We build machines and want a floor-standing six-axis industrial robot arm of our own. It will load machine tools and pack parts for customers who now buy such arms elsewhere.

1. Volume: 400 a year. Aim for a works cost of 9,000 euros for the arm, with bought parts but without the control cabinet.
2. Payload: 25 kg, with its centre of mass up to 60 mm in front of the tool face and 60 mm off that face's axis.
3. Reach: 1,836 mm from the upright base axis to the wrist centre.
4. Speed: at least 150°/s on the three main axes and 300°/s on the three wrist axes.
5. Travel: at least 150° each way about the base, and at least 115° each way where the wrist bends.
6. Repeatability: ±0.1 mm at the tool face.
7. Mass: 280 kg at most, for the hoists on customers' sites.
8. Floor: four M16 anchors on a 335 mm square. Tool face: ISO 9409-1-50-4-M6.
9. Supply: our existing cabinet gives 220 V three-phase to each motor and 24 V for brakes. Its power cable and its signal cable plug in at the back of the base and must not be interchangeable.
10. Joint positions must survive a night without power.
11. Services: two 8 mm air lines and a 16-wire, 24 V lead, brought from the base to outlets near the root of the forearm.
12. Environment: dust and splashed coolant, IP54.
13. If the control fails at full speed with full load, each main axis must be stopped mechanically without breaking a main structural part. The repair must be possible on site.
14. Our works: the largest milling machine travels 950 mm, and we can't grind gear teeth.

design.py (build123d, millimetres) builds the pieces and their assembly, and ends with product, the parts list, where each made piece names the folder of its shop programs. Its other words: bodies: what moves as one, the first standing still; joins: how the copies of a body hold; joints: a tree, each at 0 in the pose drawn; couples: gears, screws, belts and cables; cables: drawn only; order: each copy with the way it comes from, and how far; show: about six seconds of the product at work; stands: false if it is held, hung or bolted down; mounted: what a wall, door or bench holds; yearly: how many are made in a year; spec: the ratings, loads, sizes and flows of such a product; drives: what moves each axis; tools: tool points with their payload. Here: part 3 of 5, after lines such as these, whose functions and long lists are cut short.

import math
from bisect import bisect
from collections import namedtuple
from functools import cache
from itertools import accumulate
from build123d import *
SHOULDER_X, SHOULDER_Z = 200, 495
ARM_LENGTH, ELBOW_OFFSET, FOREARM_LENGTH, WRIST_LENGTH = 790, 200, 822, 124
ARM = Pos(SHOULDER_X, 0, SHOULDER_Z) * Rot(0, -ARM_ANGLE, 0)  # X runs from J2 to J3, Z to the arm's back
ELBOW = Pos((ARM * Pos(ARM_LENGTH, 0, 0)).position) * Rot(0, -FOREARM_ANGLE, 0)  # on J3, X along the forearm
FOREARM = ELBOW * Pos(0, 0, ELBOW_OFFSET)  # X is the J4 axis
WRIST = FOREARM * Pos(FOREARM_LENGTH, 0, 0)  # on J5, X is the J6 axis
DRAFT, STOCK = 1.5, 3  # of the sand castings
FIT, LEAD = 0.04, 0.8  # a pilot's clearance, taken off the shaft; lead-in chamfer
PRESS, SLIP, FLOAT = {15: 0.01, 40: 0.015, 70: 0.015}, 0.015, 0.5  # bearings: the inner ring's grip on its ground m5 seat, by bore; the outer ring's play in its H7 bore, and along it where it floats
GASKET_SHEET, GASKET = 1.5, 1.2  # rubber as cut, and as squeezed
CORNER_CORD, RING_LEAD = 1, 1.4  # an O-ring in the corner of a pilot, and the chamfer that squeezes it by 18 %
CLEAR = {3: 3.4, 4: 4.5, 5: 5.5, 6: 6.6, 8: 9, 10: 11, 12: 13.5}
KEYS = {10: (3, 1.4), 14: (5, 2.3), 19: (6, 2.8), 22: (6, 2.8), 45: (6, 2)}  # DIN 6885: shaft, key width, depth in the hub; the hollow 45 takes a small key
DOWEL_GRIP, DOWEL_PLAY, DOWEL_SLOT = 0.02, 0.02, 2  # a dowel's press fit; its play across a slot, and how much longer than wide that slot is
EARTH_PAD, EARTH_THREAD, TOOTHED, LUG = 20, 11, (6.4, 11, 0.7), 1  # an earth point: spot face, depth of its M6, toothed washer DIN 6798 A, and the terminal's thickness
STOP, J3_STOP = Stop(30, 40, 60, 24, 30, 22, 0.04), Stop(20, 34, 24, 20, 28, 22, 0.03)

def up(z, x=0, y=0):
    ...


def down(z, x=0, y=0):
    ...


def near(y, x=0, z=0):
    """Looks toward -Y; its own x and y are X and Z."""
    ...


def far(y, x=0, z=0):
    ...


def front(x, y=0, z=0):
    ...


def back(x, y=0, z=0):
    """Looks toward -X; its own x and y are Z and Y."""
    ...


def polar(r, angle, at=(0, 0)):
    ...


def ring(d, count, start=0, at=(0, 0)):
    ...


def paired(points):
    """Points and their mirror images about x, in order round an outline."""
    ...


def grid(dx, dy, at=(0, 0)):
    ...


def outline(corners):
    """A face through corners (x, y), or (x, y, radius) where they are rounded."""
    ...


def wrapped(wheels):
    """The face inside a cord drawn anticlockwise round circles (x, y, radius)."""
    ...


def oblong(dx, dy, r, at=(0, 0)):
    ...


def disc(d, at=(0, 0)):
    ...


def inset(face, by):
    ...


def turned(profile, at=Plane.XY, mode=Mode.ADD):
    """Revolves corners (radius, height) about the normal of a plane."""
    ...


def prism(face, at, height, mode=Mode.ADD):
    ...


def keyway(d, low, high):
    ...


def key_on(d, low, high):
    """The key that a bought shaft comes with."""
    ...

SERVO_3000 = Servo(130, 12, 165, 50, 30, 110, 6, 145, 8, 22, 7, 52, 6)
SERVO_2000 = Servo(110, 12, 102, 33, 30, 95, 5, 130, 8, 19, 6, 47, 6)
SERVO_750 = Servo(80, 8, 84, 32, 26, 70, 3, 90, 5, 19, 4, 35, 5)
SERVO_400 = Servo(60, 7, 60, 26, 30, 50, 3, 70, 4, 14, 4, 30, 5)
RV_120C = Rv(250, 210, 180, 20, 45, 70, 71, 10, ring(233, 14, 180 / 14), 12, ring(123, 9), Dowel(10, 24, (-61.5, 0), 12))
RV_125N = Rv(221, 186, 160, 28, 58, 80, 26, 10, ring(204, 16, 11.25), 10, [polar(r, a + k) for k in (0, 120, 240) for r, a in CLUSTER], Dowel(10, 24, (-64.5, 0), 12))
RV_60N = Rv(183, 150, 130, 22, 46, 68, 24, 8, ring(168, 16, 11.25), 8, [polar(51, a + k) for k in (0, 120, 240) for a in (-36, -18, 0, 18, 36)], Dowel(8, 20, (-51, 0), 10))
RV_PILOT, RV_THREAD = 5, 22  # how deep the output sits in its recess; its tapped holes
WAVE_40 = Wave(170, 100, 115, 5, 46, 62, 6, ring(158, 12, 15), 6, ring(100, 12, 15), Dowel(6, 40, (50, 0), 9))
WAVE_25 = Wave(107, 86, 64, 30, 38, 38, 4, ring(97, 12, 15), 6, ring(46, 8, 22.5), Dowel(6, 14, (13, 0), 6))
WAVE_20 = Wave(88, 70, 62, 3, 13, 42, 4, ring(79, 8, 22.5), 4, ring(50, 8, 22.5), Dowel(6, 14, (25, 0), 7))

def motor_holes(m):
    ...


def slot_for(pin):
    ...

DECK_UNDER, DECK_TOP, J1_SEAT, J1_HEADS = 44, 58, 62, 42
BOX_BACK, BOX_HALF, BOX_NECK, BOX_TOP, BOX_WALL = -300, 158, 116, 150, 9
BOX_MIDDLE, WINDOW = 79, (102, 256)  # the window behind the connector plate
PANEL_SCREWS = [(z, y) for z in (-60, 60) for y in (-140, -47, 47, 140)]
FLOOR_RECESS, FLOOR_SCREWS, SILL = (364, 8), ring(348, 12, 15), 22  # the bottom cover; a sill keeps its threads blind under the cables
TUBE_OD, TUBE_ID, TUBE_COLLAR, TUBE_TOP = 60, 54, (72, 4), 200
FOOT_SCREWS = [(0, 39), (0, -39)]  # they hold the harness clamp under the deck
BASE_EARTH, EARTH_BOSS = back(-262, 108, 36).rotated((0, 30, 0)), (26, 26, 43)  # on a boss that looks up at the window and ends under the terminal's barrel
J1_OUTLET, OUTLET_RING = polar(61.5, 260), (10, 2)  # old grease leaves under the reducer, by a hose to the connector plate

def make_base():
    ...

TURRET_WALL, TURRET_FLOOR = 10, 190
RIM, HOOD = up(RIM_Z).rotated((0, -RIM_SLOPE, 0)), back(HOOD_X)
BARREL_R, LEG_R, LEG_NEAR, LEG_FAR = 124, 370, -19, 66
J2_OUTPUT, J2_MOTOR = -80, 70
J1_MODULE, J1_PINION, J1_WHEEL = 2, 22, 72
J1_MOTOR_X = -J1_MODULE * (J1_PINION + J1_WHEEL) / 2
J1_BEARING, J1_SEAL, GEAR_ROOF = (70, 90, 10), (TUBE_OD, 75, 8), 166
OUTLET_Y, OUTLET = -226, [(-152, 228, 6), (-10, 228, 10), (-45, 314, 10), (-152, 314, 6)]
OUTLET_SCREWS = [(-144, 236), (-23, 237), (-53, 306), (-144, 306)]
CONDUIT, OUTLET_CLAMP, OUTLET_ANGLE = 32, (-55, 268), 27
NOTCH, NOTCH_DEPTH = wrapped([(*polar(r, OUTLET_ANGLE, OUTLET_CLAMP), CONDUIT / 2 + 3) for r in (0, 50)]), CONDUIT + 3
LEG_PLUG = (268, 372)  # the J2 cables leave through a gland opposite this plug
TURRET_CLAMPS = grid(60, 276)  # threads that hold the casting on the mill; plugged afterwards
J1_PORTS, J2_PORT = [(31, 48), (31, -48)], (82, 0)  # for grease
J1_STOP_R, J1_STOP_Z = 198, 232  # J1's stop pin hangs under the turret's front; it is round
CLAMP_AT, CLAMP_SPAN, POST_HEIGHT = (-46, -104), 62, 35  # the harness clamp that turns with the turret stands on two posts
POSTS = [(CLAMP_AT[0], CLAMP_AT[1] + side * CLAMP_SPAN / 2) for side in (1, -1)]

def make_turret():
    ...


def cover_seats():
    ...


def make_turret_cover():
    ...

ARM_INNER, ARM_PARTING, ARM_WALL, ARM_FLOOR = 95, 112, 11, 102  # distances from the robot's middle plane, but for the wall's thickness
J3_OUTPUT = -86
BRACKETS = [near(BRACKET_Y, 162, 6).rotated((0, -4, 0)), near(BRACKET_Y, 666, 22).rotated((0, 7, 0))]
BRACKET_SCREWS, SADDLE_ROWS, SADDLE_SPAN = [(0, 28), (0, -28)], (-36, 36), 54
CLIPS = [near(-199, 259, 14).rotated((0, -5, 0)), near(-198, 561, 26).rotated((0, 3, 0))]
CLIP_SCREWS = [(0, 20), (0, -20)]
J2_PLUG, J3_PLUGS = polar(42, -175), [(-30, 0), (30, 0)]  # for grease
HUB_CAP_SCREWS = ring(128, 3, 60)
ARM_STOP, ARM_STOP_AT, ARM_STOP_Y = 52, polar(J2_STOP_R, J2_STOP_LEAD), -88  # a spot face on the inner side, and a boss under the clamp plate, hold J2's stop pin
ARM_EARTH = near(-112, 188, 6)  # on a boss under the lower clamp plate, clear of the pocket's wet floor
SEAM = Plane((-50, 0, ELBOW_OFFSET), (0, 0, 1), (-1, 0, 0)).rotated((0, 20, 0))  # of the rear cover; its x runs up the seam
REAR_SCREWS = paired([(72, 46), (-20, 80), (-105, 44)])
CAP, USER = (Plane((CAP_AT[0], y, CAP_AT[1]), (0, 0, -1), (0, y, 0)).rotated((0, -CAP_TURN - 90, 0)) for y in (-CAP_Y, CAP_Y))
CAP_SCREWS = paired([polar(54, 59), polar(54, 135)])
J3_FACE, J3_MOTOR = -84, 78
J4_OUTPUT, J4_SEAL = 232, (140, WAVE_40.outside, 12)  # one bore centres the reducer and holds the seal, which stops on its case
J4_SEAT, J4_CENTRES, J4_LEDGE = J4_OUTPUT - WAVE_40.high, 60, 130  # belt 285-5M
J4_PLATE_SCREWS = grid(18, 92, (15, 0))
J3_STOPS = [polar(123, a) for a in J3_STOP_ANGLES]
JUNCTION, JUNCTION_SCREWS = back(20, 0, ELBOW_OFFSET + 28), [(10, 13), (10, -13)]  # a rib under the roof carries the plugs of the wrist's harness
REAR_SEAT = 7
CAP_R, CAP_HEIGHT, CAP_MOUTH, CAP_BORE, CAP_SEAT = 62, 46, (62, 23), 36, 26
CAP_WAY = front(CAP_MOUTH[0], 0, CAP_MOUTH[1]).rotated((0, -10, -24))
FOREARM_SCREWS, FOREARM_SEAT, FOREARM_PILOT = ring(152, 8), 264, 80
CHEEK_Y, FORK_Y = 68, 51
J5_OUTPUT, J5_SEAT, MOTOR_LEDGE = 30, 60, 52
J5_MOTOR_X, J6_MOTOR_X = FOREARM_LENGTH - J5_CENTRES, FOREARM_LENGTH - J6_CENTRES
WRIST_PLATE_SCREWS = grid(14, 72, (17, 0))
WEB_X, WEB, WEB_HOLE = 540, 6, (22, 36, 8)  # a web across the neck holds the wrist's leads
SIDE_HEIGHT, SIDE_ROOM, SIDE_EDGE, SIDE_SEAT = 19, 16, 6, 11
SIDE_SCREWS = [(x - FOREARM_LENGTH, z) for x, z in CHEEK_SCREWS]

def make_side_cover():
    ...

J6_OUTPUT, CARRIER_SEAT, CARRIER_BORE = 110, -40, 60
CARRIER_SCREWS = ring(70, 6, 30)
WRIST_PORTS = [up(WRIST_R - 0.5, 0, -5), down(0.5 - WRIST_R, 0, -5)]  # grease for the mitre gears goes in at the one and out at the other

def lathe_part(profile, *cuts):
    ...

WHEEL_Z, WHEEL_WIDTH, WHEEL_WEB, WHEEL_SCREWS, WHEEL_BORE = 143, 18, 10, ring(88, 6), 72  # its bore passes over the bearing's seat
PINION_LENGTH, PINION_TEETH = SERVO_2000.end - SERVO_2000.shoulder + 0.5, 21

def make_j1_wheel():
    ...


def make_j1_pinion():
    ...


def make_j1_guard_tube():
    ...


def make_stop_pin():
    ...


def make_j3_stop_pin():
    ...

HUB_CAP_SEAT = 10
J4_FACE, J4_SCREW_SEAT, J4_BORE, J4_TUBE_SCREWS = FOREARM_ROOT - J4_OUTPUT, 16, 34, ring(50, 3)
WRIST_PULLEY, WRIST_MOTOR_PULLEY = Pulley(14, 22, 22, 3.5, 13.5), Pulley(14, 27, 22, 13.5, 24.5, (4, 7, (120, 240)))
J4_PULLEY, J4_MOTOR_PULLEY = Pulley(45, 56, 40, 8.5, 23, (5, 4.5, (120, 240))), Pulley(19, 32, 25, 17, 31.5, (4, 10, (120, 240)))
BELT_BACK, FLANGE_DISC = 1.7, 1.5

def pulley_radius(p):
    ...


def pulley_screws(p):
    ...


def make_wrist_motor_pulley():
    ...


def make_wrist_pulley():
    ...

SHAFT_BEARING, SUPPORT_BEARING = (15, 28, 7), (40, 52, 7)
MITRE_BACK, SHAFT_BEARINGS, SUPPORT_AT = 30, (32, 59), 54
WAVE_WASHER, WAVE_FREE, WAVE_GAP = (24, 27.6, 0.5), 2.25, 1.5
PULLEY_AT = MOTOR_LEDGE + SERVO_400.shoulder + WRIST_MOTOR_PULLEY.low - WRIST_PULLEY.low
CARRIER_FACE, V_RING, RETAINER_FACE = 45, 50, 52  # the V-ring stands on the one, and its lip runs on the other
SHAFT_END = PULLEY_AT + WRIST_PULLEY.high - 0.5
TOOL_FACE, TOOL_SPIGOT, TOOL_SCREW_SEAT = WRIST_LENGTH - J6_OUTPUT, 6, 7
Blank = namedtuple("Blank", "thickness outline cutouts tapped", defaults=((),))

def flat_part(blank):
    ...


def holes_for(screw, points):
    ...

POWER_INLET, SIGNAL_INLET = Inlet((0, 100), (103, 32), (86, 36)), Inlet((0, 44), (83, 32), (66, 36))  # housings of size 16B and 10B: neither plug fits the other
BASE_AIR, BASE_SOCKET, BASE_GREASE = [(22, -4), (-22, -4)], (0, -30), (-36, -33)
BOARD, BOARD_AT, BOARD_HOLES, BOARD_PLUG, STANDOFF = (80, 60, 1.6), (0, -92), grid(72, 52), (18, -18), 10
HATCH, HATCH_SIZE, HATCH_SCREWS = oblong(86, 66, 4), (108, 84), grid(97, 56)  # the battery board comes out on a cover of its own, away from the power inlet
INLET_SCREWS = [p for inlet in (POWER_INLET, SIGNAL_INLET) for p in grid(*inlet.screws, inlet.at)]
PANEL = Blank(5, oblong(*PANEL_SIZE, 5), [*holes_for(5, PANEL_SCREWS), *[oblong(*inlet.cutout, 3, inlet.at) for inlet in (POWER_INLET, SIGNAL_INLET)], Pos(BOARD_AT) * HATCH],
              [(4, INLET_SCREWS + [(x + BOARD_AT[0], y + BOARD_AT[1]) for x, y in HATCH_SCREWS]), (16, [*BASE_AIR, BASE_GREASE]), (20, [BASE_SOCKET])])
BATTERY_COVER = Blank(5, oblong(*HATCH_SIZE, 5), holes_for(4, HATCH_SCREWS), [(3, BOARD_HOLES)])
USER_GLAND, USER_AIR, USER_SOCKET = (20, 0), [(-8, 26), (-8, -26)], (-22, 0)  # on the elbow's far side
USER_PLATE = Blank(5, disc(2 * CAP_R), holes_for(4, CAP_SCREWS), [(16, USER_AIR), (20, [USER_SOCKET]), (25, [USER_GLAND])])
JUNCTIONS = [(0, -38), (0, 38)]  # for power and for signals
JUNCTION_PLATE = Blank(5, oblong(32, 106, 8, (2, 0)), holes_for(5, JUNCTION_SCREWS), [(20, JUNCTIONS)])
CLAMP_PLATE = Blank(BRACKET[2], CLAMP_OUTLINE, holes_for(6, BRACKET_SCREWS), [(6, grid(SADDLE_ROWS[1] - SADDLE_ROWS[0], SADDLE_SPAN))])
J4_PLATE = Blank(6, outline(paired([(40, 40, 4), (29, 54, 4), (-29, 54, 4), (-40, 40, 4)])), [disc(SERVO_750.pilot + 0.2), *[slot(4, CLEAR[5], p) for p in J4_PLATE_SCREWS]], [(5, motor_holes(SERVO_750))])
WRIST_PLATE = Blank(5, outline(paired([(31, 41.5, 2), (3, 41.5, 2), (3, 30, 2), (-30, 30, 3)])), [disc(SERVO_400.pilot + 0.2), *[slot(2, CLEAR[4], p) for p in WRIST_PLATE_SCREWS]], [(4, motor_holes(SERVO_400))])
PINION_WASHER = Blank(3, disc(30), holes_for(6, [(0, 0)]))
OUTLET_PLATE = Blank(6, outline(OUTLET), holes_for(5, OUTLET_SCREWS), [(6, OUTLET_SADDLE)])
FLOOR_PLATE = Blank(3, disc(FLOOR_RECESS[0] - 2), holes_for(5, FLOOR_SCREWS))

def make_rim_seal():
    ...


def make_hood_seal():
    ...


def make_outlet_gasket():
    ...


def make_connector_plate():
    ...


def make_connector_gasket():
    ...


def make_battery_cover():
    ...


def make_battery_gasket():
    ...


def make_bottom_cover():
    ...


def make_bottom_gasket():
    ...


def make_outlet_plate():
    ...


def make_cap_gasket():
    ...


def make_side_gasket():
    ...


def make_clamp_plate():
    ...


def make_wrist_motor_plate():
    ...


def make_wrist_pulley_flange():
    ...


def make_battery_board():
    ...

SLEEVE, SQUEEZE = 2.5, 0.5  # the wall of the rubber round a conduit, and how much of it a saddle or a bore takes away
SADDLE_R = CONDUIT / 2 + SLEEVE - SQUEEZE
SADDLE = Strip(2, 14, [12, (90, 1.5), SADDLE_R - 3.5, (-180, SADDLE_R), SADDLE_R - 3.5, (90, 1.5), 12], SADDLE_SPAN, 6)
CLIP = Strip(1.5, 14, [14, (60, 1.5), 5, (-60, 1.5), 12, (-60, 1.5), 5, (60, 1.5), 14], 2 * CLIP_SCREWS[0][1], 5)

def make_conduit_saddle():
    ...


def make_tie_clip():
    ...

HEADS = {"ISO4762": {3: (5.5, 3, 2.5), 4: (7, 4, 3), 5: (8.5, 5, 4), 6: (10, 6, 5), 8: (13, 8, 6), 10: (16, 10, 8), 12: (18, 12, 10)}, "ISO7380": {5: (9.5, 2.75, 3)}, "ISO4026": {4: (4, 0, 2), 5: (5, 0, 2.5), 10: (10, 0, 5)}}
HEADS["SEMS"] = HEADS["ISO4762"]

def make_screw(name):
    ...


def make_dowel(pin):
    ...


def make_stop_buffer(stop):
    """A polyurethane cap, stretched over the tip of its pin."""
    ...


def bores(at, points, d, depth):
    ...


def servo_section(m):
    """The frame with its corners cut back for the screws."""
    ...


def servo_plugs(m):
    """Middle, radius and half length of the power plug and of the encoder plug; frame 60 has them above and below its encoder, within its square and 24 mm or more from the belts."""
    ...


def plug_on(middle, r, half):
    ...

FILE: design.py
@cache
def make_servo(m):
    """Stator, rotor, brake and encoder of a servo motor."""
    journal, core, tail = m.shaft / 2 + 2.5, m.frame * 0.24, m.stator + m.brake
    with BuildPart() as stator:
        prism(oblong(m.frame, m.frame, m.frame * 0.1), down(0), m.flange)
        prism(servo_section(m), down(-m.flange), m.stator - m.flange)
        pilot = (m.pilot - FIT) / 2
        groove = [(pilot, 1.2), (m.pilot / 2 - 1.2, 1.2), (m.pilot / 2 - 1.2, 3.4), (pilot, 3.4)] if m.frame > 100 else []
        turned([(0, 0), (pilot, 0), *groove, (pilot, m.spigot - 0.5), (pilot - 0.5, m.spigot), (0, m.spigot)])
        turned([(0, m.spigot), (journal + 0.04, m.spigot), (journal + 0.04, -14), (core + 0.6, -14), (core + 0.6, 8 - m.stator), (journal + 0.04, 8 - m.stator), (journal + 0.04, -m.stator), (0, -m.stator)], mode=Mode.SUBTRACT)
        bores(up(0), motor_holes(m), CLEAR[m.screw], m.flange)
    with BuildPart() as rotor:
        shaft = (m.shaft - FIT / 2) / 2
        turned([(0, m.end), (shaft - 0.5, m.end), (shaft, m.end - 0.5), (shaft, m.shoulder), (journal, m.shoulder), (journal, -14.1), (core, -14.1), (core, 8.1 - m.stator), (journal, 8.1 - m.stator),
                (journal, -m.stator - 6), (core, -m.stator - 6), (core, -m.stator - 9), (4, -m.stator - 9), (4, -tail - 6), (0.8 * core, -tail - 6), (0.8 * core, -tail - 8), (0, -tail - 8)])
        key_on(m.shaft, m.shoulder + 1, m.end - 1)
        bores(up(m.end), [(0, 0)], m.tap, 4 * m.tap)
    with BuildPart() as brake:
        prism(servo_section(m) if m.frame > 60 else disc(0.72 * m.frame), down(-m.stator), m.brake)
        if m.frame > 60:
            plug_on(*servo_plugs(m)[0])
        turned([(0, -m.stator), (journal + 1, -m.stator), (journal + 1, -m.stator - 5.8), (core + 1, -m.stator - 5.8), (core + 1, -m.stator - 9.2), (5, -m.stator - 9.2), (5, -tail), (0, -tail)], mode=Mode.SUBTRACT)
    with BuildPart() as encoder:
        turned([(0.8 * core + 2, -tail), (m.frame * 0.33, -tail), (m.frame * 0.33, -tail - m.encoder, 4), (0, -tail - m.encoder), (0, -tail - 10), (0.8 * core + 2, -tail - 10)])
        for plug in servo_plugs(m)[m.frame > 60:]:
            plug_on(*plug)
    return stator.part, rotor.part, brake.part, encoder.part


RV_RING = 8  # the O-ring on an RV case's pilot, from its flange
FACE_RINGS = {RV_120C.outside: 66, RV_125N.outside: 149, RV_60N.outside: 121}  # the O-ring in the output face, mean diameter


def make_rv(rv, ports=()):
    """Case and carrier of an RV reducer; its crankshafts, discs and main bearings lie between the two."""
    out, pilot, race, groove, seal = (rv.output - FIT) / 2, (rv.pilot - FIT) / 2, rv.pilot / 2 - 9, rv.seat + RV_RING, FACE_RINGS[rv.outside] / 2
    with BuildPart() as case:
        turned([(out + 0.3, RV_PILOT + 1), (pilot, RV_PILOT + 1), (pilot, rv.nose), (rv.outside / 2 - 1, rv.nose), (rv.outside / 2, rv.nose + 1), (rv.outside / 2, rv.seat), (pilot, rv.seat),
                (pilot, groove - 1.7), (rv.pilot / 2 - 2, groove - 1.7), (rv.pilot / 2 - 2, groove + 1.7), (pilot, groove + 1.7), (pilot, rv.length - 3), (pilot - 1, rv.length - 2), (race + 0.05, rv.length - 2),
                (race + 0.05, rv.seat + 0.05), (race - 8, rv.seat + 0.05), (race - 8, 25.95), (out + 0.3, 25.95)])
        bores(up(rv.seat), rv.case_holes, CLEAR[rv.screw], rv.seat - rv.nose)
    with BuildPart() as carrier:
        bore = [(rv.bore / 2, 7), (TUBE_OD / 2 + 0.2, 7), (TUBE_OD / 2 + 0.2, 0)] if rv is RV_120C else [(rv.bore / 2, 0)]
        turned([*bore, (seal - 1.35, 0), (seal - 1.35, 1.55), (seal + 1.35, 1.55), (seal + 1.35, 0), (out - 0.5, 0), (out, 0.5), (out, 25.9), (race - 8.05, 25.9), (race - 8.05, rv.seat + 0.1), (race, rv.seat + 0.1), (race, rv.length), (rv.bore / 2, rv.length)])
        bores(down(0), [(x, -y) for x, y in rv.out_holes], rv.out_screw, RV_THREAD)
        bores(down(0), [rv.dowel.at], rv.dowel.d - DOWEL_GRIP, rv.dowel.depth)
        if ports:
            bores(up(rv.length), ports, 8, rv.length)
    return case.part, carrier.part


def make_centre_gear():
    flange, top = WHEEL_Z - J1_SEAT, GEAR_ROOF + J1_BEARING[2] - J1_SEAT
    pilot, journal = WHEEL_BORE / 2 - FIT / 4, (J1_BEARING[0] + PRESS[J1_BEARING[0]]) / 2
    with BuildPart() as gear:
        turned([(31, 8), (35.4, 8), (35.4, flange - 9), (50, flange - 9), (50, flange), (pilot, flange), (pilot, top - J1_BEARING[2] - 2), (journal, top - J1_BEARING[2] - 0.5), (journal, top - 0.5), (34.5, top), (31, top)])
        bores(up(flange), WHEEL_SCREWS, 6, 9)
    return gear.part


INPUT_WEB = 12  # under the head of the screw that holds an input gear on its motor


def make_input_gear(rv, m, motor):
    """The input gear of an RV reducer whose motor's flange lies so far from its output face."""
    top, floor = motor - m.shoulder, motor - m.end - 1
    with BuildPart() as gear:
        turned([(5.5, 8), (rv.bore / 2 - 0.2, 8), (rv.bore / 2 - 0.2, floor - 16), (m.shaft / 2 + 9, floor - 6), (m.shaft / 2 + 9, top), (m.shaft / 2 + 0.5, top), (m.shaft / 2, top - 0.5), (m.shaft / 2, floor), (3.3, floor), (3.3, floor - INPUT_WEB), (5.5, floor - INPUT_WEB)])
        keyway(m.shaft, floor, top)
    return gear.part


WAVE_THREAD = 15
WAVE_40_HEADS, WAVE_25_HEADS, WAVE_20_HEADS, WAVE_25_RING = 25, 34, 7.5, 58.5


def wave_parts(w, case_profile, output_profile, heads=None):
    with BuildPart() as case:
        turned(case_profile)
        bores(up(w.high), w.case_holes, CLEAR[w.screw], w.high - w.low)
        if heads:
            bores(heads[0], w.case_holes, HEADS["ISO4762"][w.screw][0] + 0.5, heads[1])
    with BuildPart() as output:
        turned(output_profile)
        bores(down(0), w.out_holes, w.out_screw, WAVE_THREAD)
        prism(slot_for(w.dowel), up(0), w.dowel.depth + 0.5, Mode.SUBTRACT)
    return case.part, output.part


@cache
def make_wave_40():
    """Hollow strain-wave unit: case with the flexspline, output ring, wave generator on its hollow shaft."""
    w, shoulder = WAVE_40, J4_OUTPUT - J4_SEAT + 18
    out, rim, hub, race = (w.output - FIT) / 2, (w.outside - FIT) / 2, w.pilot / 2, 66.5
    case = [(out + 0.1, 8.5), (J4_SEAL[0] / 2 + 3, 8.5), (J4_SEAL[0] / 2 + 3, w.low), (rim, w.low), (rim, w.high - LEAD), (rim - LEAD, w.high), (hub, w.high), (hub, w.length - 0.5), (hub - 0.5, w.length), (26.05, w.length),
            (26.05, 44), (51.5, 44), (51.5, 28.1), (race + 0.05, 28.1), (race + 0.05, 10.9), (out + 0.1, 10.9)]
    output = [(18.2, 0), (out - 0.5, 0), (out, 0.5), (out, 11), (race, 11), (race, 28), (22.55, 28), (22.55, 4), (18.2, 4)]
    end = shoulder + J4_PULLEY.high + 1
    with BuildPart() as shaft:
        turned([(18, 4.5), (22.5, 4.5), (22.5, 28.5), (51, 28.5), (51, 43.5), (26, 43.5), (26, shoulder), (22.5 - FIT / 4, shoulder), (22.5 - FIT / 4, end - 0.5), (22, end), (18, end)])
        key_on(J4_PULLEY.bore, shoulder + 2, end - 2)
    return (*wave_parts(w, case, output, (down(w.low), WAVE_40_HEADS - w.low)), shaft.part)


@cache
def make_wave_25():
    w, shoulder, end = WAVE_25, PULLEY_AT - J5_OUTPUT, SHAFT_END - J5_OUTPUT
    out, pilot = (w.output - FIT) / 2, (w.pilot - FIT) / 2
    case = [(out + 0.1, 6), (pilot - 0.5, 6), (pilot, 6.5), (pilot, w.low), (w.outside / 2, w.low), (w.outside / 2, w.high), (14, w.high), (14, shoulder - 1), (9.55, shoulder - 1), (9.55, 29), (36.1, 29), (36.1, 9.9), (out + 0.1, 9.9)]
    groove = [(WAVE_25_RING / 2 + r, z) for r, z in ((-1, 0), (-1, 1.2), (1, 1.2), (1, 0))]
    output = [(0, 0), *groove, (out - 0.5, 0), (out, 0.5), (out, 10), (36, 10), (36, 28.9), (31.2, 28.9), (31.2, 18), (0, 18)]
    with BuildPart() as shaft:
        turned([(0, 18.5), (31, 18.5), (31, 28.5), (9.5, 28.5), (9.5, shoulder), (7 - FIT / 4, shoulder), (7 - FIT / 4, end - 0.5), (6.5, end), (0, end)])
        key_on(14, shoulder + 1, end - 1)
        bores(up(end), [(0, 0)], 5, 14)
    return (*wave_parts(w, case, output, (up(w.high), w.high - WAVE_25_HEADS)), shaft.part)


@cache
def make_wave_20():
    w, shoulder = WAVE_20, J6_OUTPUT - MITRE_BACK
    out, pilot = (w.output - FIT) / 2, (w.pilot - FIT) / 2
    case = [(out + 0.1, w.low), (w.outside / 2, w.low), (w.outside / 2, w.high), (pilot, w.high), (pilot, w.length - 0.5), (pilot - 0.5, w.length), (18, w.length), (18, shoulder - 6), (8.05, shoulder - 6), (8.05, 36), (out + 0.1, 36)]
    output = [(0, 0), (out - 0.4, 0), (out, 0.4), (out, 35.9), (25.2, 35.9), (25.2, 22), (0, 22)]
    with BuildPart() as shaft:
        turned([(0, 22.5), (25, 22.5), (25, 35.5), (8, 35.5), (8, shoulder), (5 - FIT / 4, shoulder), (5 - FIT / 4, shoulder + 18.5), (4.5, shoulder + 19), (0, shoulder + 19)])
        key_on(10, shoulder + 5, shoulder + 17)
    return (*wave_parts(w, case, output, (down(w.low), WAVE_20_HEADS - w.low)), shaft.part)


MITRE_MODULE, MITRE_TEETH, MITRE_FACE = 1.5, 20, 6
MITRE_SCREW = Plane((0, 11, 25), (0, 0, 1), (0, 1, 0))


def make_mitre_gear():
    """Apex at the origin, hub toward +Z, a gap on +X."""
    m, cone = MITRE_MODULE, MITRE_MODULE * MITRE_TEETH / math.sqrt(2)
    toe = 1 - MITRE_FACE / cone
    heel = lambda height, scale=1: ((cone + height) * scale / math.sqrt(2), (cone - height) * scale / math.sqrt(2))

    def gap(height):
        a, pressure = math.acos(min(cone * math.cos(math.radians(20)) / (cone + height), 1)), math.radians(20)
        return (cone + height) * ((math.pi * m / 2 + 0.2) / (2 * cone) - math.tan(pressure) + pressure + math.tan(a) - a)

    def across(scale):
        flanks = [[(heel(h, scale)[0], side * gap(h) * scale, heel(h, scale)[1]) for h in (-1.25 * m, 0, 1.2 * m)] for side in (1, -1)]
        return Wire([*(Edge.make_three_point_arc(*f) for f in flanks), *(Edge.make_line(flanks[0][k], flanks[1][k]) for k in (0, 2))])

    cutter = Solid.make_loft([across(toe - 0.05), across(1.05)], True)
    with BuildPart() as gear:
        turned([(5, heel(-1.6 * m, toe)[1]), heel(-1.6 * m, toe), heel(m, toe), heel(m), heel(-2.4 * m), (heel(-2.4 * m)[0], MITRE_BACK), (5, MITRE_BACK)])
        add([cutter.rotate(Axis.Z, 360 * k / MITRE_TEETH) for k in range(MITRE_TEETH)], mode=Mode.SUBTRACT)
        keyway(10, 0, MITRE_BACK)
        bores(MITRE_SCREW.offset(3), [(0, 0)], 4, 10)
    return gear.part


def make_belt(driven, driving, centres, width):
    """The back of a toothed belt, from the driven wheel on the origin toward -X."""
    loop = lambda more: wrapped([(-centres, 0, pulley_radius(driving) + more), (0, 0, pulley_radius(driven) + more)])
    with BuildPart() as belt:
        prism(loop(BELT_BACK).cut(loop(0.01)), up((driven.low + driven.high - width) / 2), width)
    return belt.part

def make_bearing(bore, outside, width):
    inner = bore / 2 + 0.16 * (outside - bore)
    outer = (bore + outside) / 2 - inner
    race = lambda play: [(inner + play, 0.3 * width + play), (inner - 0.6 + play, 0.3 * width + play), (inner - 0.6 + play, 0.7 * width - play), (inner + play, 0.7 * width - play)]
    return (lathe_part([(bore / 2, 0, 0.3), (inner, 0), *race(0), (inner, width), (bore / 2, width, 0.3)]),
            lathe_part([(inner + 0.05, 0.3), (outer, 0.3), (outer, 0), (outside / 2, 0, 0.3), (outside / 2, width, 0.3), (outer, width), (outer, width - 0.3), (inner + 0.05, width - 0.3), *race(0.05)[::-1]]))


# The harness seen end on. Through the conduits run J3's power lead, one power trunk for J4 to J6, two air hoses, one encoder trunk for J3 to J6, the user lead and,
# as far as the upper arm, its earth. They lie 1 apart within a circle of 25, and fill under half of the conduit's bore of 27.
BUNDLE = [(8, polar(8.3, 0)), (8.5, polar(8.3, 68)), (8, polar(8.3, 137)), (8, polar(8.3, 235)), (7, polar(8.3, 298)), (6, (0, 0)), (3.5, polar(8.3, 186))]
IN_LOOP = [*BUNDLE, (8, polar(15.5, 266)), (5, polar(14.5, 330))]  # with J1's power and encoder leads, as far as the turret's clamp
BUNDLE_AT, CAP_BUSH = (0, -3), (3, 30, 35)
IN_TUBE = [*((d, (x + BUNDLE_AT[0], y + BUNDLE_AT[1])) for d, (x, y) in IN_LOOP), (10, (-3, 15)), (5, (11, 13))]  # and with J2's, through the guard tube
LOOP_TURN, SEAL_TURN, BUSH_TURN = 77, -32, -34  # how the bundle lies as it comes to the turret's clamp, the conduit's seal and the cap's bush
GREASE_HOSE, CONDUIT_CLAMP, CONDUIT_SEAL = 8, 9, (22, 34)  # the seal takes so much of the conduit, and is so long
FOOT_CLAMP, FOOT_EAR = (4, 15), 6  # the harness clamp grips between these heights inside the deck
TURRET_CLAMP, CLAMP_RISE, CLAMP_EAR = 14, 26, 12  # how long the turret's clamp grips, and how high the bundle and its screws lie over the posts
GLAND_LEADS = [(10, (0, 3.5)), (5, (0, -6))]
WRIST_LEADS = [(6, (5, 8)), (5, (-5, 8)), (6, (5, -8)), (5, (-5, -8))]


def lead_holes(leads):
    """What holds the leads is split through each of these holes."""
    for d, p in leads:
        prism(disc(d, p), up(-50), 100, Mode.SUBTRACT)


def make_harness_clamp():
    """Holds each lead at the foot of the guard tube, and shuts the base's room: below it nothing moves, above it the harness twists."""
    r, (low, high) = TUBE_ID / 2 - 0.2, FOOT_CLAMP
    with BuildPart() as frame:
        prism(wrapped([(*FOOT_SCREWS[1], 7), (0, 0, r + 3), (*FOOT_SCREWS[0], 7), (0, 0, r + 3)]).cut(*holes_for(5, FOOT_SCREWS)), down(0), FOOT_EAR)
        turned([(0, 0), (r, 0), (r, high - 1), (r - 1, high), (0, high)])
        turned([(0, low), (r - 3, low), (r - 2, -FOOT_EAR + 3), (r + 1, -FOOT_EAR), (0, -FOOT_EAR)], mode=Mode.SUBTRACT)
        lead_holes(IN_TUBE)
    return frame.part


def make_turret_clamp():
    """Holds the harness at the other end of its loop. The leads run along z, and x is up."""
    ear, top, half = CLAMP_SPAN / 2 + 8, CLAMP_EAR - CLAMP_RISE, CLAMP_RISE - 1
    with BuildPart() as frame:
        prism(outline(paired([(-CLAMP_RISE, ear), (top, ear, 2), (top, half), (half, half, 18)])), Plane.XY, TURRET_CLAMP)
        bores(front(top, 0, TURRET_CLAMP / 2), [(0, side * CLAMP_SPAN / 2) for side in (1, -1)], CLEAR[6], CLAMP_EAR)
        lead_holes([(d, tuple(Vector(p).rotate(Axis.Z, LOOP_TURN))[:2]) for d, p in IN_LOOP])
    return frame.part


def make_edge_bush():
    """Lines the top of the guard tube."""
    r = TUBE_ID / 2
    return lathe_part([(r - 2, -9), (r - 0.5, -9), (r + 0.04, -8), (r + 0.04, 0), (r + 2.5, 0), (r + 2.5, 3, 1), (r - 2, 3, 2)])


def make_forearm_grommet():
    """Grips the wrist's leads, with a lip on each side of the forearm's web."""
    with BuildPart() as grommet:
        for more, low, high in ((1.5, -2, 0), (SQUEEZE, 0, WEB), (4, WEB, WEB + 4)):
            prism(inset(oblong(*WEB_HOLE), -more), up(low), high - low)
        lead_holes(WRIST_LEADS)
    return grommet.part


def make_cap_bush():
    """Takes the conduit's end and each of its leads in the mouth of the cable cap."""
    r, (mouth, floor, end) = CAP_BORE / 2 + SQUEEZE, CAP_BUSH
    with BuildPart() as bush:
        turned([(0, floor), (CONDUIT / 2, floor), (CONDUIT / 2, mouth), (r, mouth, 1), (r, end, 1), (0, end)])
        lead_holes(BUNDLE[:-1])
    return bush.part


def make_conduit_seal():
    """Shuts the upper mouth of the shoulder's conduit: a saddle squeezes its skirt on the conduit, and its plug grips each lead."""
    r, (floor, end) = CONDUIT / 2 + SLEEVE, CONDUIT_SEAL
    with BuildPart() as seal:
        turned([(0, floor), (CONDUIT / 2, floor), (CONDUIT / 2, 0), (r, 0), (r, end, 2), (0, end)])
        lead_holes(BUNDLE)
    return seal.part


def make_conduit_clamp():
    """Squeezes the bush on to the conduit; it bears on the shoulder inside the cap, so that neither pulls out."""
    r = CAP_BORE / 2
    with BuildPart() as clamp:
        turned([(r, 0), (r + 1, 0), (r + 1, CONDUIT_CLAMP), (r, CONDUIT_CLAMP)])
        prism(oblong(CONDUIT_CLAMP, 8, 2, (CONDUIT_CLAMP / 2, r + 4.5)), back(8), 16)
        hexagon(7, back(-8, r + 4.5, CONDUIT_CLAMP / 2), 5)
    return clamp.part


def make_outlet_grommet():
    """Fills the notch round the conduit; the outlet plate presses on its -X side."""
    with BuildPart() as grommet:
        prism(oblong(NOTCH_DEPTH + GASKET + 2 * SQUEEZE, CONDUIT + 6 + 2 * SQUEEZE, 0, ((NOTCH_DEPTH + GASKET) / 2 - SADDLE_R, 0)).cut(disc(CONDUIT)), Plane.XY, 12)
    return grommet.part


def make_ring(bore, outside, width):
    return lathe_part([(bore / 2, 0), (outside / 2, 0), (outside / 2, width), (bore / 2, width)])


def make_wave_washer():
    """Three waves, drawn a tenth into the shoulder and into the bearing's ring."""
    bore, outside, strip = WAVE_WASHER
    swing = (WAVE_GAP + 0.2 - strip) / 2
    crest = lambda a: WAVE_GAP / 2 + swing * math.cos(math.radians(3 * a))
    across = lambda a: Wire.make_polygon([(*polar(r, a), z) for r, z in grid((outside - bore) / 2, strip, ((bore + outside) / 4, crest(a)))])
    with BuildPart() as washer:
        add([Solid.make_loft([across(start + a) for a in range(0, 121, 10)]) for start in (0, 120, 240)])
    return washer.part


def make_v_ring():
    """Stretched over its hub, with its lip bent back by the retainer."""
    r, lip = V_RING / 2, RETAINER_FACE - CARRIER_FACE + 0.3
    return lathe_part([(r - 0.7, 0), (r + 4, 0), (r + 5, 4), (r + 1.5, 4.5), (r + 5, lip - 0.8), (r + 4.6, lip), (r - 0.7, 5.3)])


def make_earth_lug():
    with BuildPart() as lug:
        prism(wrapped([(0, 0, 6), (12, 0, 2.5)]).cut(disc(TOOTHED[0])), Plane.XY, LUG)
        turned([(2, 0), (2.8, 0), (2.8, 9), (2, 9)], front(10, 0, 2.8))
    return lug.part


def make_toothed_washer():
    """As pressed flat: its teeth bite into the bare pad and into the terminal."""
    bore, outside, thickness = TOOTHED
    with BuildPart() as washer:
        with BuildSketch():
            Circle(outside / 2)
            Circle(bore / 2, mode=Mode.SUBTRACT)
            with PolarLocations(outside / 2, 12):
                Rectangle(2.2, 0.8, mode=Mode.SUBTRACT)
        extrude(amount=thickness)
    return washer.part


def make_shaft_seal(shaft, outside, width):
    r, big, k = shaft / 2, outside / 2 + 0.15, min(width / 8, 1)  # its rubber skin grips the bore; a small seal's section is finer
    return lathe_part([(r + k, width), (big, width), (big, 0), (big - 1.8 * k, 0), (big - 1.8 * k, width - 2 * k), (r + 3 * k, width - 2 * k), (r + 2.4 * k, 1.5 * k), (r + 0.6 * k, 1.5 * k), (r - 0.2, 2.8 * k)])


def make_o_ring(bore, cord):
    with BuildPart() as o_ring:
        Torus((bore + cord) / 2, cord / 2)
    return o_ring.part


def make_key(d, length):
    with BuildPart() as key:
        with BuildSketch():
            SlotOverall(length, KEYS[d][0])
        extrude(amount=KEYS[d][0])
    return key.part


def hexagon(across, at, height):
    prism(outline(ring(across / math.cos(math.pi / 6), 6)), at, height)


def make_fitting(thread, length, across, body, height, bore=0, leads=()):
    """A gland, union, round socket or mated pair of plug and socket, screwed in from above."""
    with BuildPart() as fitting:
        turned([(0, -length), (thread / 2 - 0.5, -length), (thread / 2, 0.5 - length), (thread / 2, 0), (body / 2, 0), (body / 2, height, 2), (0, height)])
        hexagon(across, up(0), 5)
        if bore:
            bores(up(height), [(0, 0)], bore, height + length if bore < 12 else height - 6)
        lead_holes(leads)
    return fitting.part


ELBOW_MOUTH, JUNCTION_SIZE = (-22, 0, 20), (20, 10, 24, 22, 36)


def make_grease_elbow():
    x, _, z = ELBOW_MOUTH
    with BuildPart() as elbow:
        turned([(0, -8), (4.5, -8), (5, -7.5), (5, 0), (6.8, 0), (6.8, z + 7, 3), (0, z + 7)])
        hexagon(14, up(0), 5)
        prism(disc(12.6), back(0, 0, z), -x)
        bores(back(x, 0, z), [(0, 0)], GREASE_HOSE, -x)
        bores(down(-8), [(0, 0)], 6, z + 9)
    return elbow.part


def make_inlet(inlet):
    """Bulkhead housing with its insert and two locking levers."""
    long = inlet.cutout[0]
    with BuildPart() as housing:
        prism(oblong(inlet.screws[0] + 10, 43, 5), up(0), 4)
        prism(oblong(long + 6, 43, 6), up(4), 22)
        prism(oblong(long - 2, 35, 4), down(26), 12, Mode.SUBTRACT)
        prism(oblong(long - 10, 27, 2), up(14), 9)
        prism(oblong(long - 4, 32, 2), down(0), 20)
        for side in (1, -1):
            lever = outline([(side * (long / 2 + x), z, r) for x, z, r in ((-19, 8, 3), (-3, 8, 3), (3, 25, 3), (3, 35, 2), (-6, 35, 2), (-9, 24, 3), (-19, 22, 3))])
            for y in (23.5, -21.5):
                prism(lever, near(y), 2)
            prism(disc(6, (side * (long / 2 - 1), 31)), near(21.5), 43)
        bores(up(4), grid(*inlet.screws), CLEAR[4], 4)
    return housing.part


def make_inlet_gasket(inlet):
    return flat_part(Blank(GASKET_SHEET, oblong(inlet.screws[0] + 10, 43, 5), [oblong(*inlet.cutout, 3), *holes_for(4, grid(*inlet.screws))]))


def make_standoff(thread, across, height):
    with BuildPart() as standoff:
        hexagon(across, up(0), height)
        prism(disc(thread), down(0), thread + 2)
        bores(up(height), [(0, 0)], thread, 2 * thread + 1)
    return standoff.part


# ---------------------------------------------------------------- Where the pieces sit
WORLD = Location()


def seat(frame, plane, turn=0):
    return frame * plane.location * Rot(0, 0, turn)


J1_REDUCER, J2_REDUCER = seat(WORLD, up(J1_SEAT)), seat(WORLD, far(J2_OUTPUT, SHOULDER_X, SHOULDER_Z))
J2_CARRIER, J3_REDUCER, J3_CARRIER = seat(ARM, far(J2_OUTPUT)), seat(ELBOW, far(J3_OUTPUT)), seat(ARM, far(J3_OUTPUT, ARM_LENGTH))
J4_REDUCER, J5_REDUCER, J6_REDUCER = seat(FOREARM, back(J4_OUTPUT)), seat(WRIST, far(J5_OUTPUT)), seat(WRIST, back(J6_OUTPUT))
MOTORS = {
    1: seat(WORLD, down(TURRET_FLOOR, J1_MOTOR_X), 90),
    2: seat(WORLD, near(J2_MOTOR, SHOULDER_X, SHOULDER_Z), -90),
    3: seat(ELBOW, near(J3_MOTOR), 90),
    4: seat(FOREARM, front(J4_LEDGE - J4_PLATE.thickness, 0, -J4_CENTRES)),
    5: seat(FOREARM, far(MOTOR_LEDGE, J5_MOTOR_X), -90),
    6: seat(FOREARM, near(-MOTOR_LEDGE, J6_MOTOR_X), 90),
}
SERVOS = {1: SERVO_2000, 2: SERVO_3000, 3: SERVO_2000, 4: SERVO_750, 5: SERVO_400, 6: SERVO_400}
J1_ROTOR = seat(WORLD, down(TURRET_FLOOR, J1_MOTOR_X), 180 / J1_PINION)  # a gap of the pinion faces a tooth of the wheel
J2_ROTOR, J3_ROTOR = J2_REDUCER * Pos(0, 0, J2_MOTOR - J2_OUTPUT) * Rot(180, 0, 0), J3_REDUCER * Pos(0, 0, J3_MOTOR - J3_OUTPUT) * Rot(180, 0, 0)
CROSS, CARRIER_AT = seat(WRIST, near(0), 180 / MITRE_TEETH), seat(WRIST, near(0))
J6_MITRE = seat(WRIST, front(0))
J4_FLANGE_AT, TOOL_AT = seat(FOREARM, front(J4_OUTPUT)), seat(WRIST, front(J6_OUTPUT))
J4_PULLEY_AT = seat(FOREARM, back(J4_SEAT - 18))
PINION_AT, J4_MOTOR_PULLEY_AT = J1_ROTOR * Pos(0, 0, SERVO_2000.shoulder), MOTORS[4] * Pos(0, 0, SERVO_750.shoulder)
WRIST_PULLEYS = [J5_REDUCER * Pos(0, 0, PULLEY_AT - J5_OUTPUT), CROSS * Pos(0, 0, PULLEY_AT)]
WRIST_MOTOR_PULLEYS = [MOTORS[k] * Pos(0, 0, SERVO_400.shoulder) for k in (5, 6)]
WRIST_PLATES = [seat(FOREARM, far(MOTOR_LEDGE, J5_MOTOR_X)), seat(FOREARM, near(-MOTOR_LEDGE, J6_MOTOR_X))]
J4_PLATE_AT = seat(FOREARM, back(J4_LEDGE, 0, -J4_CENTRES))
CHEEKS = [seat(WRIST, far(CHEEK_Y)), seat(WRIST, near(-CHEEK_Y))]
ON_GASKET = Pos(0, 0, GASKET)
FLOOR_AT = seat(WORLD, down(FLOOR_RECESS[1]))
PANEL_AT = seat(WORLD, back(BOX_BACK, 0, BOX_MIDDLE)) * ON_GASKET
PANEL_FACE = PANEL_AT * Pos(0, 0, PANEL.thickness)
HATCH_ON = PANEL_FACE * Pos(BOARD_AT) * ON_GASKET
BOARD_SEAT = HATCH_ON * Rot(180, 0, 0)
CAP_ON, USER_ON, SEAM_ON = (seat(ELBOW, face) * ON_GASKET for face in (CAP, USER, SEAM))
OUTLET_ON, FOOT_CLAMP_AT, POST_TOP = seat(WORLD, near(OUTLET_Y)) * ON_GASKET, seat(WORLD, up(J1_HEADS)), TURRET_FLOOR + STOCK + POST_HEIGHT
TURRET_CLAMP_AT = seat(WORLD, back(CLAMP_AT[0] + TURRET_CLAMP / 2, CLAMP_AT[1], POST_TOP + CLAMP_RISE))
EARTH_PADS = [seat(WORLD, BASE_EARTH), seat(ARM, ARM_EARTH)]
EARTHS = [at * Pos(0, 0, TOOTHED[2]) for at in EARTH_PADS]
GREASE_ELBOW_AT, WEB_AT = seat(WORLD, down(J1_HEADS, *J1_OUTLET)), seat(FOREARM, front(WEB_X))
JUNCTION_AT = seat(ELBOW, JUNCTION)
JUNCTION_PLUGS = [JUNCTION_AT * Pos(*p, JUNCTION_PLATE.thickness) for p in JUNCTIONS]
STOP_PINS, J3_STOP_PINS = [seat(WORLD, down(J1_STOP_Z, J1_STOP_R)), seat(ARM, far(ARM_STOP_Y, *ARM_STOP_AT))], [seat(ELBOW, near(J3_FACE, *p)) for p in J3_STOPS]
CAP_END = CAP_ON * CAP_WAY.location
CAP_BUSH_AT = CAP_END * Rot(180, 0, 0) * Rot(0, 0, BUSH_TURN)
USER_FACE = USER_ON * Pos(0, 0, USER_PLATE.thickness)
CLAMP_PLATES = [seat(ARM, b) for b in BRACKETS]
SADDLES = [*(at * Pos(x, 0, CLAMP_PLATE.thickness) * Rot(0, 0, 90) for at in CLAMP_PLATES for x in SADDLE_ROWS), seat(WORLD, far(OUTLET_Y - GASKET, *OUTLET_CLAMP), 90 - OUTLET_ANGLE)]
SLEEVES = [at * far(0, 0, SADDLE_R).offset(-SADDLE.width / 2).location for at in (SADDLES[0], *SADDLES[2:])]  # the second saddle holds the conduit's seal
CONDUIT_SEAL_AT = seat(CLAMP_PLATES[0], front(SADDLE_ROWS[1] - SADDLE.width / 2, 0, CLAMP_PLATE.thickness + SADDLE_R), SEAL_TURN)
GROMMET_AT = SADDLES[4] * Plane((0, -12, SADDLE_R), (0, 0, 1), (0, -1, 0)).location
TIE_CLIPS = [seat(ARM, c, 90) for c in CLIPS]
SHOULDER_POCKET, HUB_CAP_AT = seat(ARM, near(-ARM_FLOOR)), seat(ARM, near(-ARM_FLOOR, ARM_LENGTH))
GLANDS = [seat(WORLD, far(LEG_FAR, *LEG_PLUG)), USER_FACE * Pos(USER_GLAND)]
UNIONS = [*(PANEL_FACE * Pos(p) for p in BASE_AIR), *(USER_FACE * Pos(p) for p in USER_AIR)]
SOCKETS = [PANEL_FACE * Pos(BASE_SOCKET), USER_FACE * Pos(USER_SOCKET)]


def on(at, height, points=((0, 0),)):
    return [at * Pos(x, y, height) for x, y in points]


def under(at, height, points=((0, 0),)):
    return [place * Rot(180, 0, 0) for place in on(at, height, points)]


def motor_screws(k):
    return under(MOTORS[k], -SERVOS[k].flange, motor_holes(SERVOS[k]))


def set_screws(at, wheel):
    return [at * holes.plane.offset(-0.5).location for holes in pulley_screws(wheel)]


def dowel_in(at, reducer):
    pin = reducer.dowel
    return at * Pos(*pin.at, pin.depth - pin.length) * make_dowel(pin)


def saddle_screws(*saddles):
    return [p for at in saddles for p in on(at, SADDLE.thickness, [(SADDLE_SPAN / 2, 0), (-SADDLE_SPAN / 2, 0)])]


# Each set of screws: size, the body that it moves with, places.
# Those on reducers are class 12.9, the others 10.9; all but the two earth screws have a patch that locks and seals, and the RV outputs lie in liquid gasket.
SCREWS = {
    "J1 output": ("ISO4762 M12x40", "base", under(WORLD, J1_HEADS, RV_120C.out_holes)),
    "J1 case": ("ISO4762 M10x40", "turret", under(J1_REDUCER, RV_120C.nose, RV_120C.case_holes)),
    "J1 wheel": ("ISO4762 M6x16", "J1 centre gear", on(WORLD, WHEEL_Z + WHEEL_WEB, WHEEL_SCREWS)),
    "J1 pinion": ("ISO4762 M6x16", "J1 rotor", on(PINION_AT, PINION_LENGTH + PINION_WASHER.thickness)),
    "J1 motor": ("ISO4762 M8x25", "turret", motor_screws(1)),
    "J1 grease": ("ISO4026 M10x10", "turret", on(WORLD, TURRET_FLOOR, J1_PORTS)),
    "floor plugs": ("ISO4026 M10x10", "turret", on(WORLD, TURRET_FLOOR + STOCK, TURRET_CLAMPS)),
    "earth": ("SEMS M6x12", "base", on(EARTHS[0], LUG)),
    "harness clamp": ("ISO4762 M5x16", "base", under(FOOT_CLAMP_AT, -FOOT_EAR, FOOT_SCREWS)),
    "turret clamp": ("ISO4762 M6x20", "turret", on(WORLD, POST_TOP + CLAMP_EAR, POSTS)),
    "bottom cover": ("ISO7380 M5x10", "base", on(FLOOR_AT, GASKET + FLOOR_PLATE.thickness, FLOOR_SCREWS)),
    "connector plate": ("ISO4762 M5x16", "base", on(PANEL_FACE, 0, PANEL_SCREWS)),
    "connectors": ("ISO4762 M4x10", "base", on(PANEL_FACE, GASKET + 4, INLET_SCREWS)),
    "battery cover": ("ISO4762 M4x12", "base", on(HATCH_ON, BATTERY_COVER.thickness, HATCH_SCREWS)),
    "board": ("ISO4762 M3x6", "base", on(BOARD_SEAT, STANDOFF + BOARD[2], BOARD_HOLES)),
    "turret cover": ("ISO4762 M5x14", "turret", [s.location for s in cover_seats()]),
    "outlet saddle": ("ISO4762 M6x8", "turret", saddle_screws(SADDLES[4])),
    "outlet": ("ISO4762 M5x14", "turret", on(OUTLET_ON, OUTLET_PLATE.thickness, OUTLET_SCREWS)),
    "leg plug": ("ISO4026 M10x10", "turret", on(near(LEG_NEAR).location, 0, [LEG_PLUG])),
    "J2 case": ("ISO4762 M10x45", "turret", under(J2_REDUCER, RV_125N.nose, RV_125N.case_holes)),
    "J2 motor": ("ISO4762 M8x25", "turret", motor_screws(2)),
    "J2 input": ("ISO4762 M6x30", "J2 rotor", on(J2_ROTOR, SERVO_3000.end + 1 + INPUT_WEB)),
    "J2 outlet": ("ISO4026 M10x10", "turret", on(far(J2_MOTOR, SHOULDER_X, SHOULDER_Z).location, 0, [J2_PORT])),
    "J2 output": ("SEMS M10x40", "upper arm", on(SHOULDER_POCKET, 0, RV_125N.out_holes)),
    "arm earth": ("SEMS M6x12", "upper arm", on(EARTHS[1], LUG)),
    "J2 grease": ("ISO4026 M10x10", "upper arm", on(SHOULDER_POCKET, 0, [J2_PLUG])),
    "clamp plates": ("ISO4762 M6x16", "upper arm", [p for at in CLAMP_PLATES for p in on(at, CLAMP_PLATE.thickness, BRACKET_SCREWS)]),
    "saddles": ("ISO4762 M6x8", "upper arm", saddle_screws(*SADDLES[:4])),
    "clips": ("ISO4762 M5x10", "upper arm", [p for c in CLIPS for p in on(seat(ARM, c), CLIP.thickness, CLIP_SCREWS)]),
    "J3 output": ("SEMS M8x30", "upper arm", on(HUB_CAP_AT, 0, RV_60N.out_holes)),
    "J3 grease": ("ISO4026 M10x10", "upper arm", on(HUB_CAP_AT, 0, J3_PLUGS)),
    "hub cap": ("ISO4762 M4x16", "upper arm", on(HUB_CAP_AT, HUB_CAP_SEAT, HUB_CAP_SCREWS)),
    "J3 case": ("ISO4762 M8x40", "elbow", under(J3_REDUCER, RV_60N.nose, RV_60N.case_holes)),
    "J3 motor": ("ISO4762 M8x25", "elbow", motor_screws(3)),
    "J3 input": ("ISO4762 M6x30", "J3 rotor", on(J3_ROTOR, SERVO_2000.end + 1 + INPUT_WEB)),
    "J4 case": ("ISO4762 M6x35", "elbow", under(J4_REDUCER, WAVE_40_HEADS, WAVE_40.case_holes)),
    "J4 pulley": ("ISO4026 M5x5", "J4 input", set_screws(J4_PULLEY_AT, J4_PULLEY)),
    "J4 motor hub": ("ISO4026 M4x6", "J4 rotor", set_screws(J4_MOTOR_PULLEY_AT, J4_MOTOR_PULLEY)),
    "junction plate": ("ISO4762 M5x16", "elbow", on(JUNCTION_AT, JUNCTION_PLATE.thickness, JUNCTION_SCREWS)),
    "J4 motor": ("ISO4762 M5x14", "elbow", motor_screws(4)),
    "J4 motor pulley": ("ISO7380 M5x10", "J4 rotor", on(J4_MOTOR_PULLEY_AT, J4_MOTOR_PULLEY.high + FLANGE_DISC)),
    "J4 motor plate": ("SEMS M5x16", "elbow", on(J4_PLATE_AT, J4_PLATE.thickness, J4_PLATE_SCREWS)),
    "rear cover": ("ISO4762 M5x16", "elbow", on(SEAM_ON, REAR_SEAT, REAR_SCREWS)),
    "cable cap": ("ISO4762 M4x35", "elbow", on(CAP_ON, CAP_SEAT, CAP_SCREWS)),
    "user plate": ("ISO4762 M4x14", "elbow", on(USER_FACE, 0, CAP_SCREWS)),
    "J4 output": ("SEMS M6x30", "forearm", on(J4_FLANGE_AT, J4_SCREW_SEAT, WAVE_40.out_holes)),
    "J4 guard tube": ("ISO4762 M4x12", "forearm", on(J4_FLANGE_AT, J4_FACE + 8, J4_TUBE_SCREWS)),
    "forearm": ("SEMS M8x25", "forearm", on(seat(FOREARM, front(FOREARM_SEAT)), 0, FOREARM_SCREWS)),
    "J5 case": ("ISO4762 M4x12", "forearm", on(J5_REDUCER, WAVE_25_HEADS, WAVE_25.case_holes)),
    "J5 output": ("SEMS M6x20", "wrist", under(J5_REDUCER, -6, WAVE_25.out_holes)),
    "wrist grease": ("ISO4026 M10x10", "wrist", [seat(WRIST, at) for at in WRIST_PORTS]),
    "J6 case": ("ISO4762 M4x16", "wrist", under(J6_REDUCER, WAVE_20_HEADS, WAVE_20.case_holes)),
    "tool flange": ("ISO4762 M4x16", "flange", on(TOOL_AT, TOOL_SCREW_SEAT, WAVE_20.out_holes)),
    "J6 mitre": ("ISO4026 M4x6", "J6 input", [J6_MITRE * MITRE_SCREW.location]),
    "cross mitre": ("ISO4026 M4x6", "cross shaft", [CROSS * MITRE_SCREW.location]),
    "carrier": ("ISO4762 M4x12", "wrist", on(CARRIER_AT, CARRIER_FACE, CARRIER_SCREWS)),
    "retainer": ("ISO4762 M4x12", "forearm", on(CARRIER_AT, J5_SEAT + 4, WAVE_25.case_holes[::2])),
    **{f"J{k} motor": ("ISO4762 M4x12", "forearm", motor_screws(k)) for k in (5, 6)},
    **{f"J{k} motor plate": ("SEMS M4x12", "forearm", on(at, WRIST_PLATE.thickness, WRIST_PLATE_SCREWS)) for k, at in zip((5, 6), WRIST_PLATES)},
    **{f"{name} pulley": ("ISO7380 M5x10", name, on(at, WRIST_PULLEY.high + FLANGE_DISC)) for name, at in zip(("J5 input", "cross shaft"), WRIST_PULLEYS)},
    **{f"J{k} motor hub": ("ISO4026 M4x6", f"J{k} rotor", set_screws(at, WRIST_MOTOR_PULLEY)) for k, at in zip((5, 6), WRIST_MOTOR_PULLEYS)},
    **{f"{side} cover": ("ISO4762 M4x20", "forearm", on(at * ON_GASKET, SIDE_SEAT, SIDE_SCREWS)) for side, at in zip(("far", "near"), CHEEKS)},
}


def screw_piece(size):
    return {"ISO4762": "Screw", "SEMS": "Washer screw", "ISO7380": "Button screw", "ISO4026": "Set screw"}[size.split()[0]] + " " + size.split()[1]


def screws(size):
    return [place * make_screw(size) for kind, _, places in SCREWS.values() if kind == size for place in places]


def screw_names(name):
    size, sets = SCREWS[name][0], list(SCREWS)
    before = sum(len(SCREWS[other][2]) for other in sets[: sets.index(name)] if SCREWS[other][0] == size)
    return [f"{screw_piece(size)}-{before + k + 1}" for k in range(len(SCREWS[name][2]))]


def face_ring(rv):
    return make_o_ring(FACE_RINGS[rv.outside] - 2, 2)


def in_corner(frame, mouth):
    """The place of an O-ring in the chamfer of a seat."""
    return seat(frame, mouth.offset(-0.4))


if __name__ == "__main__":
    servo_2000, servo_3000, servo_750, servo_400 = map(make_servo, (SERVO_2000, SERVO_3000, SERVO_750, SERVO_400))
    rv_120c, rv_125n, rv_60n = make_rv(RV_120C, [J1_OUTLET]), make_rv(RV_125N, [(J2_PLUG[0], -J2_PLUG[1])]), make_rv(RV_60N, J3_PLUGS)
    wave_40, wave_25, wave_20 = make_wave_40(), make_wave_25(), make_wave_20()
    gear_bearing, support_bearing, shaft_bearing = make_bearing(*J1_BEARING), make_bearing(*SUPPORT_BEARING), make_bearing(*SHAFT_BEARING)
    saddle, clip, clamp_plate, mitre_gear, cap_gasket = make_conduit_saddle(), make_tie_clip(), make_clamp_plate(), make_mitre_gear(), make_cap_gasket()
    wrist_pulley, pulley_flange, motor_plate, side_cover, side_gasket = make_wrist_pulley(), make_wrist_pulley_flange(), make_wrist_motor_plate(), make_side_cover(), make_side_gasket()
    motor_pulley, earth_lug, toothed_washer = make_wrist_motor_pulley(), make_earth_lug(), make_toothed_washer()
    stop_pin, stop_buffer, j3_stop_pin, j3_stop_buffer = make_stop_pin(), make_stop_buffer(STOP), make_j3_stop_pin(), make_stop_buffer(J3_STOP)
    standoff, post, pilot_ring = make_standoff(3, 5.5, STANDOFF), make_standoff(6, 10, POST_HEIGHT), make_o_ring(SERVO_2000.pilot - 2.4, 1.5)
    gland, union, socket, junction = make_fitting(25, 9, 30, 28, 24, leads=GLAND_LEADS), make_fitting(16, 8, 19, 15, 20, 8.2), make_fitting(20, 10, 24, 22, 20, 16), make_fitting(*JUNCTION_SIZE)
    sleeve, cheek_ring = make_ring(CONDUIT, CONDUIT + 2 * SLEEVE, SADDLE.width), make_o_ring(WAVE_25.pilot, CORNER_CORD)
    assembly = Compound(children=[
        WORLD * make_base(),  # Base-1
        FLOOR_AT * make_bottom_gasket(),  # Bottom gasket-1

        FLOOR_AT * ON_GASKET * make_bottom_cover(),  # Bottom cover-1
        FOOT_CLAMP_AT * make_harness_clamp(),  # Harness clamp-1
        Pos(0, 0, TUBE_TOP) * make_edge_bush(),  # Edge bush-1
        GREASE_ELBOW_AT * make_grease_elbow(),  # Grease elbow-1
        Pos(*J1_OUTLET, J1_SEAT - 0.78) * make_o_ring(*OUTLET_RING),  # Grease O-ring-1
        *[at * toothed_washer for at in EARTH_PADS],  # Toothed washer
        *[at * earth_lug for at in EARTHS],  # Earth lug
        PANEL_AT * Pos(0, 0, -GASKET) * make_connector_gasket(),  # Connector gasket-1
        PANEL_AT * make_connector_plate(),  # Connector plate-1
        PANEL_FACE * Pos(POWER_INLET.at) * make_inlet_gasket(POWER_INLET),  # Power inlet gasket-1
        PANEL_FACE * Pos(POWER_INLET.at) * ON_GASKET * make_inlet(POWER_INLET),  # Power inlet-1
        PANEL_FACE * Pos(SIGNAL_INLET.at) * make_inlet_gasket(SIGNAL_INLET),  # Inlet gasket-1
        PANEL_FACE * Pos(SIGNAL_INLET.at) * ON_GASKET * make_inlet(SIGNAL_INLET),  # Connector-1
        PANEL_FACE * Pos(BASE_GREASE) * union,  # Grease union-1
        HATCH_ON * Pos(0, 0, -GASKET) * make_battery_gasket(),  # Battery gasket-1
        HATCH_ON * make_battery_cover(),  # Battery cover-1
        *[at * union for at in UNIONS],  # Air union
        *[at * socket for at in SOCKETS],  # User socket
        *[at * standoff for at in on(BOARD_SEAT, 0, BOARD_HOLES)],  # Standoff
        BOARD_SEAT * Pos(0, 0, STANDOFF) * make_battery_board(),  # Battery board-1
        Pos(0, 0, J1_SEAT - TUBE_COLLAR[1]) * make_j1_guard_tube(),  # J1 guard tube-1
        J1_REDUCER * rv_120c[0],  # J1 reducer case-1
        J1_REDUCER * rv_120c[1],  # J1 reducer carrier-1
        J1_REDUCER * make_centre_gear(),  # J1 centre gear-1
        J1_REDUCER * Pos(0, 0, RV_120C.seat + RV_RING) * make_o_ring(RV_120C.pilot - 4, 2.5),  # J1 case O-ring-1
        J1_REDUCER * Pos(0, 0, 0.78) * face_ring(RV_120C),  # J1 output O-ring-1
        Pos(0, 0, WHEEL_Z) * make_j1_wheel(),  # J1 wheel-1
        Pos(0, 0, GEAR_ROOF) * gear_bearing[0],  # Gear bearing inner ring-1
        Pos(0, 0, GEAR_ROOF) * gear_bearing[1],  # Gear bearing outer ring-1
        down(TURRET_FLOOR).location * Pos(0, 0, J1_SEAL[2]) * Rot(180, 0, 0) * make_shaft_seal(*J1_SEAL),  # J1 seal-1
        WORLD * make_turret(),  # Turret-1
        *[at * post for at in on(WORLD, TURRET_FLOOR + STOCK, POSTS)],  # Clamp post
        TURRET_CLAMP_AT * make_turret_clamp(),  # Turret clamp-1
        *[at * stop_pin for at in STOP_PINS],  # Stop pin
        *[at * stop_buffer for at in STOP_PINS],  # Stop buffer
        *[at * j3_stop_pin for at in J3_STOP_PINS],  # J3 stop pin
        *[at * j3_stop_buffer for at in J3_STOP_PINS],  # J3 stop buffer
        *[dowel_in(at, rv) for at, rv in ((J1_REDUCER, RV_120C), (J2_CARRIER, RV_125N))],  # Dowel 10x24
        dowel_in(J3_CARRIER, RV_60N),  # Dowel 8x20-1
        dowel_in(J4_REDUCER, WAVE_40),  # Dowel 6x40-1
        *[dowel_in(at, w) for at, w in ((J5_REDUCER, WAVE_25), (J6_REDUCER, WAVE_20))],  # Dowel 6x14
        WORLD * make_turret_cover(),  # Turret cover-1
        RIM.location * make_rim_seal(),  # Rim seal-1
        HOOD.location * make_hood_seal(),  # Hood seal-1
        OUTLET_ON * Pos(0, 0, -GASKET) * make_outlet_gasket(),  # Outlet gasket-1
        OUTLET_ON * make_outlet_plate(),  # Outlet plate-1
        GROMMET_AT * make_outlet_grommet(),  # Outlet grommet-1
        *[MOTORS[k] * servo_2000[0] for k in (1, 3)],  # Stator 2 kW
        *[at * servo_2000[1] for at in (J1_ROTOR, J3_ROTOR)],  # Rotor 2 kW
        *[MOTORS[k] * servo_2000[2] for k in (1, 3)],  # Brake 2 kW
        *[MOTORS[k] * servo_2000[3] for k in (1, 3)],  # Encoder 2 kW
        *[MOTORS[k] * Pos(0, 0, 2.3) * pilot_ring for k in (1, 3)],  # Motor O-ring
        PINION_AT * make_j1_pinion(),  # J1 pinion-1
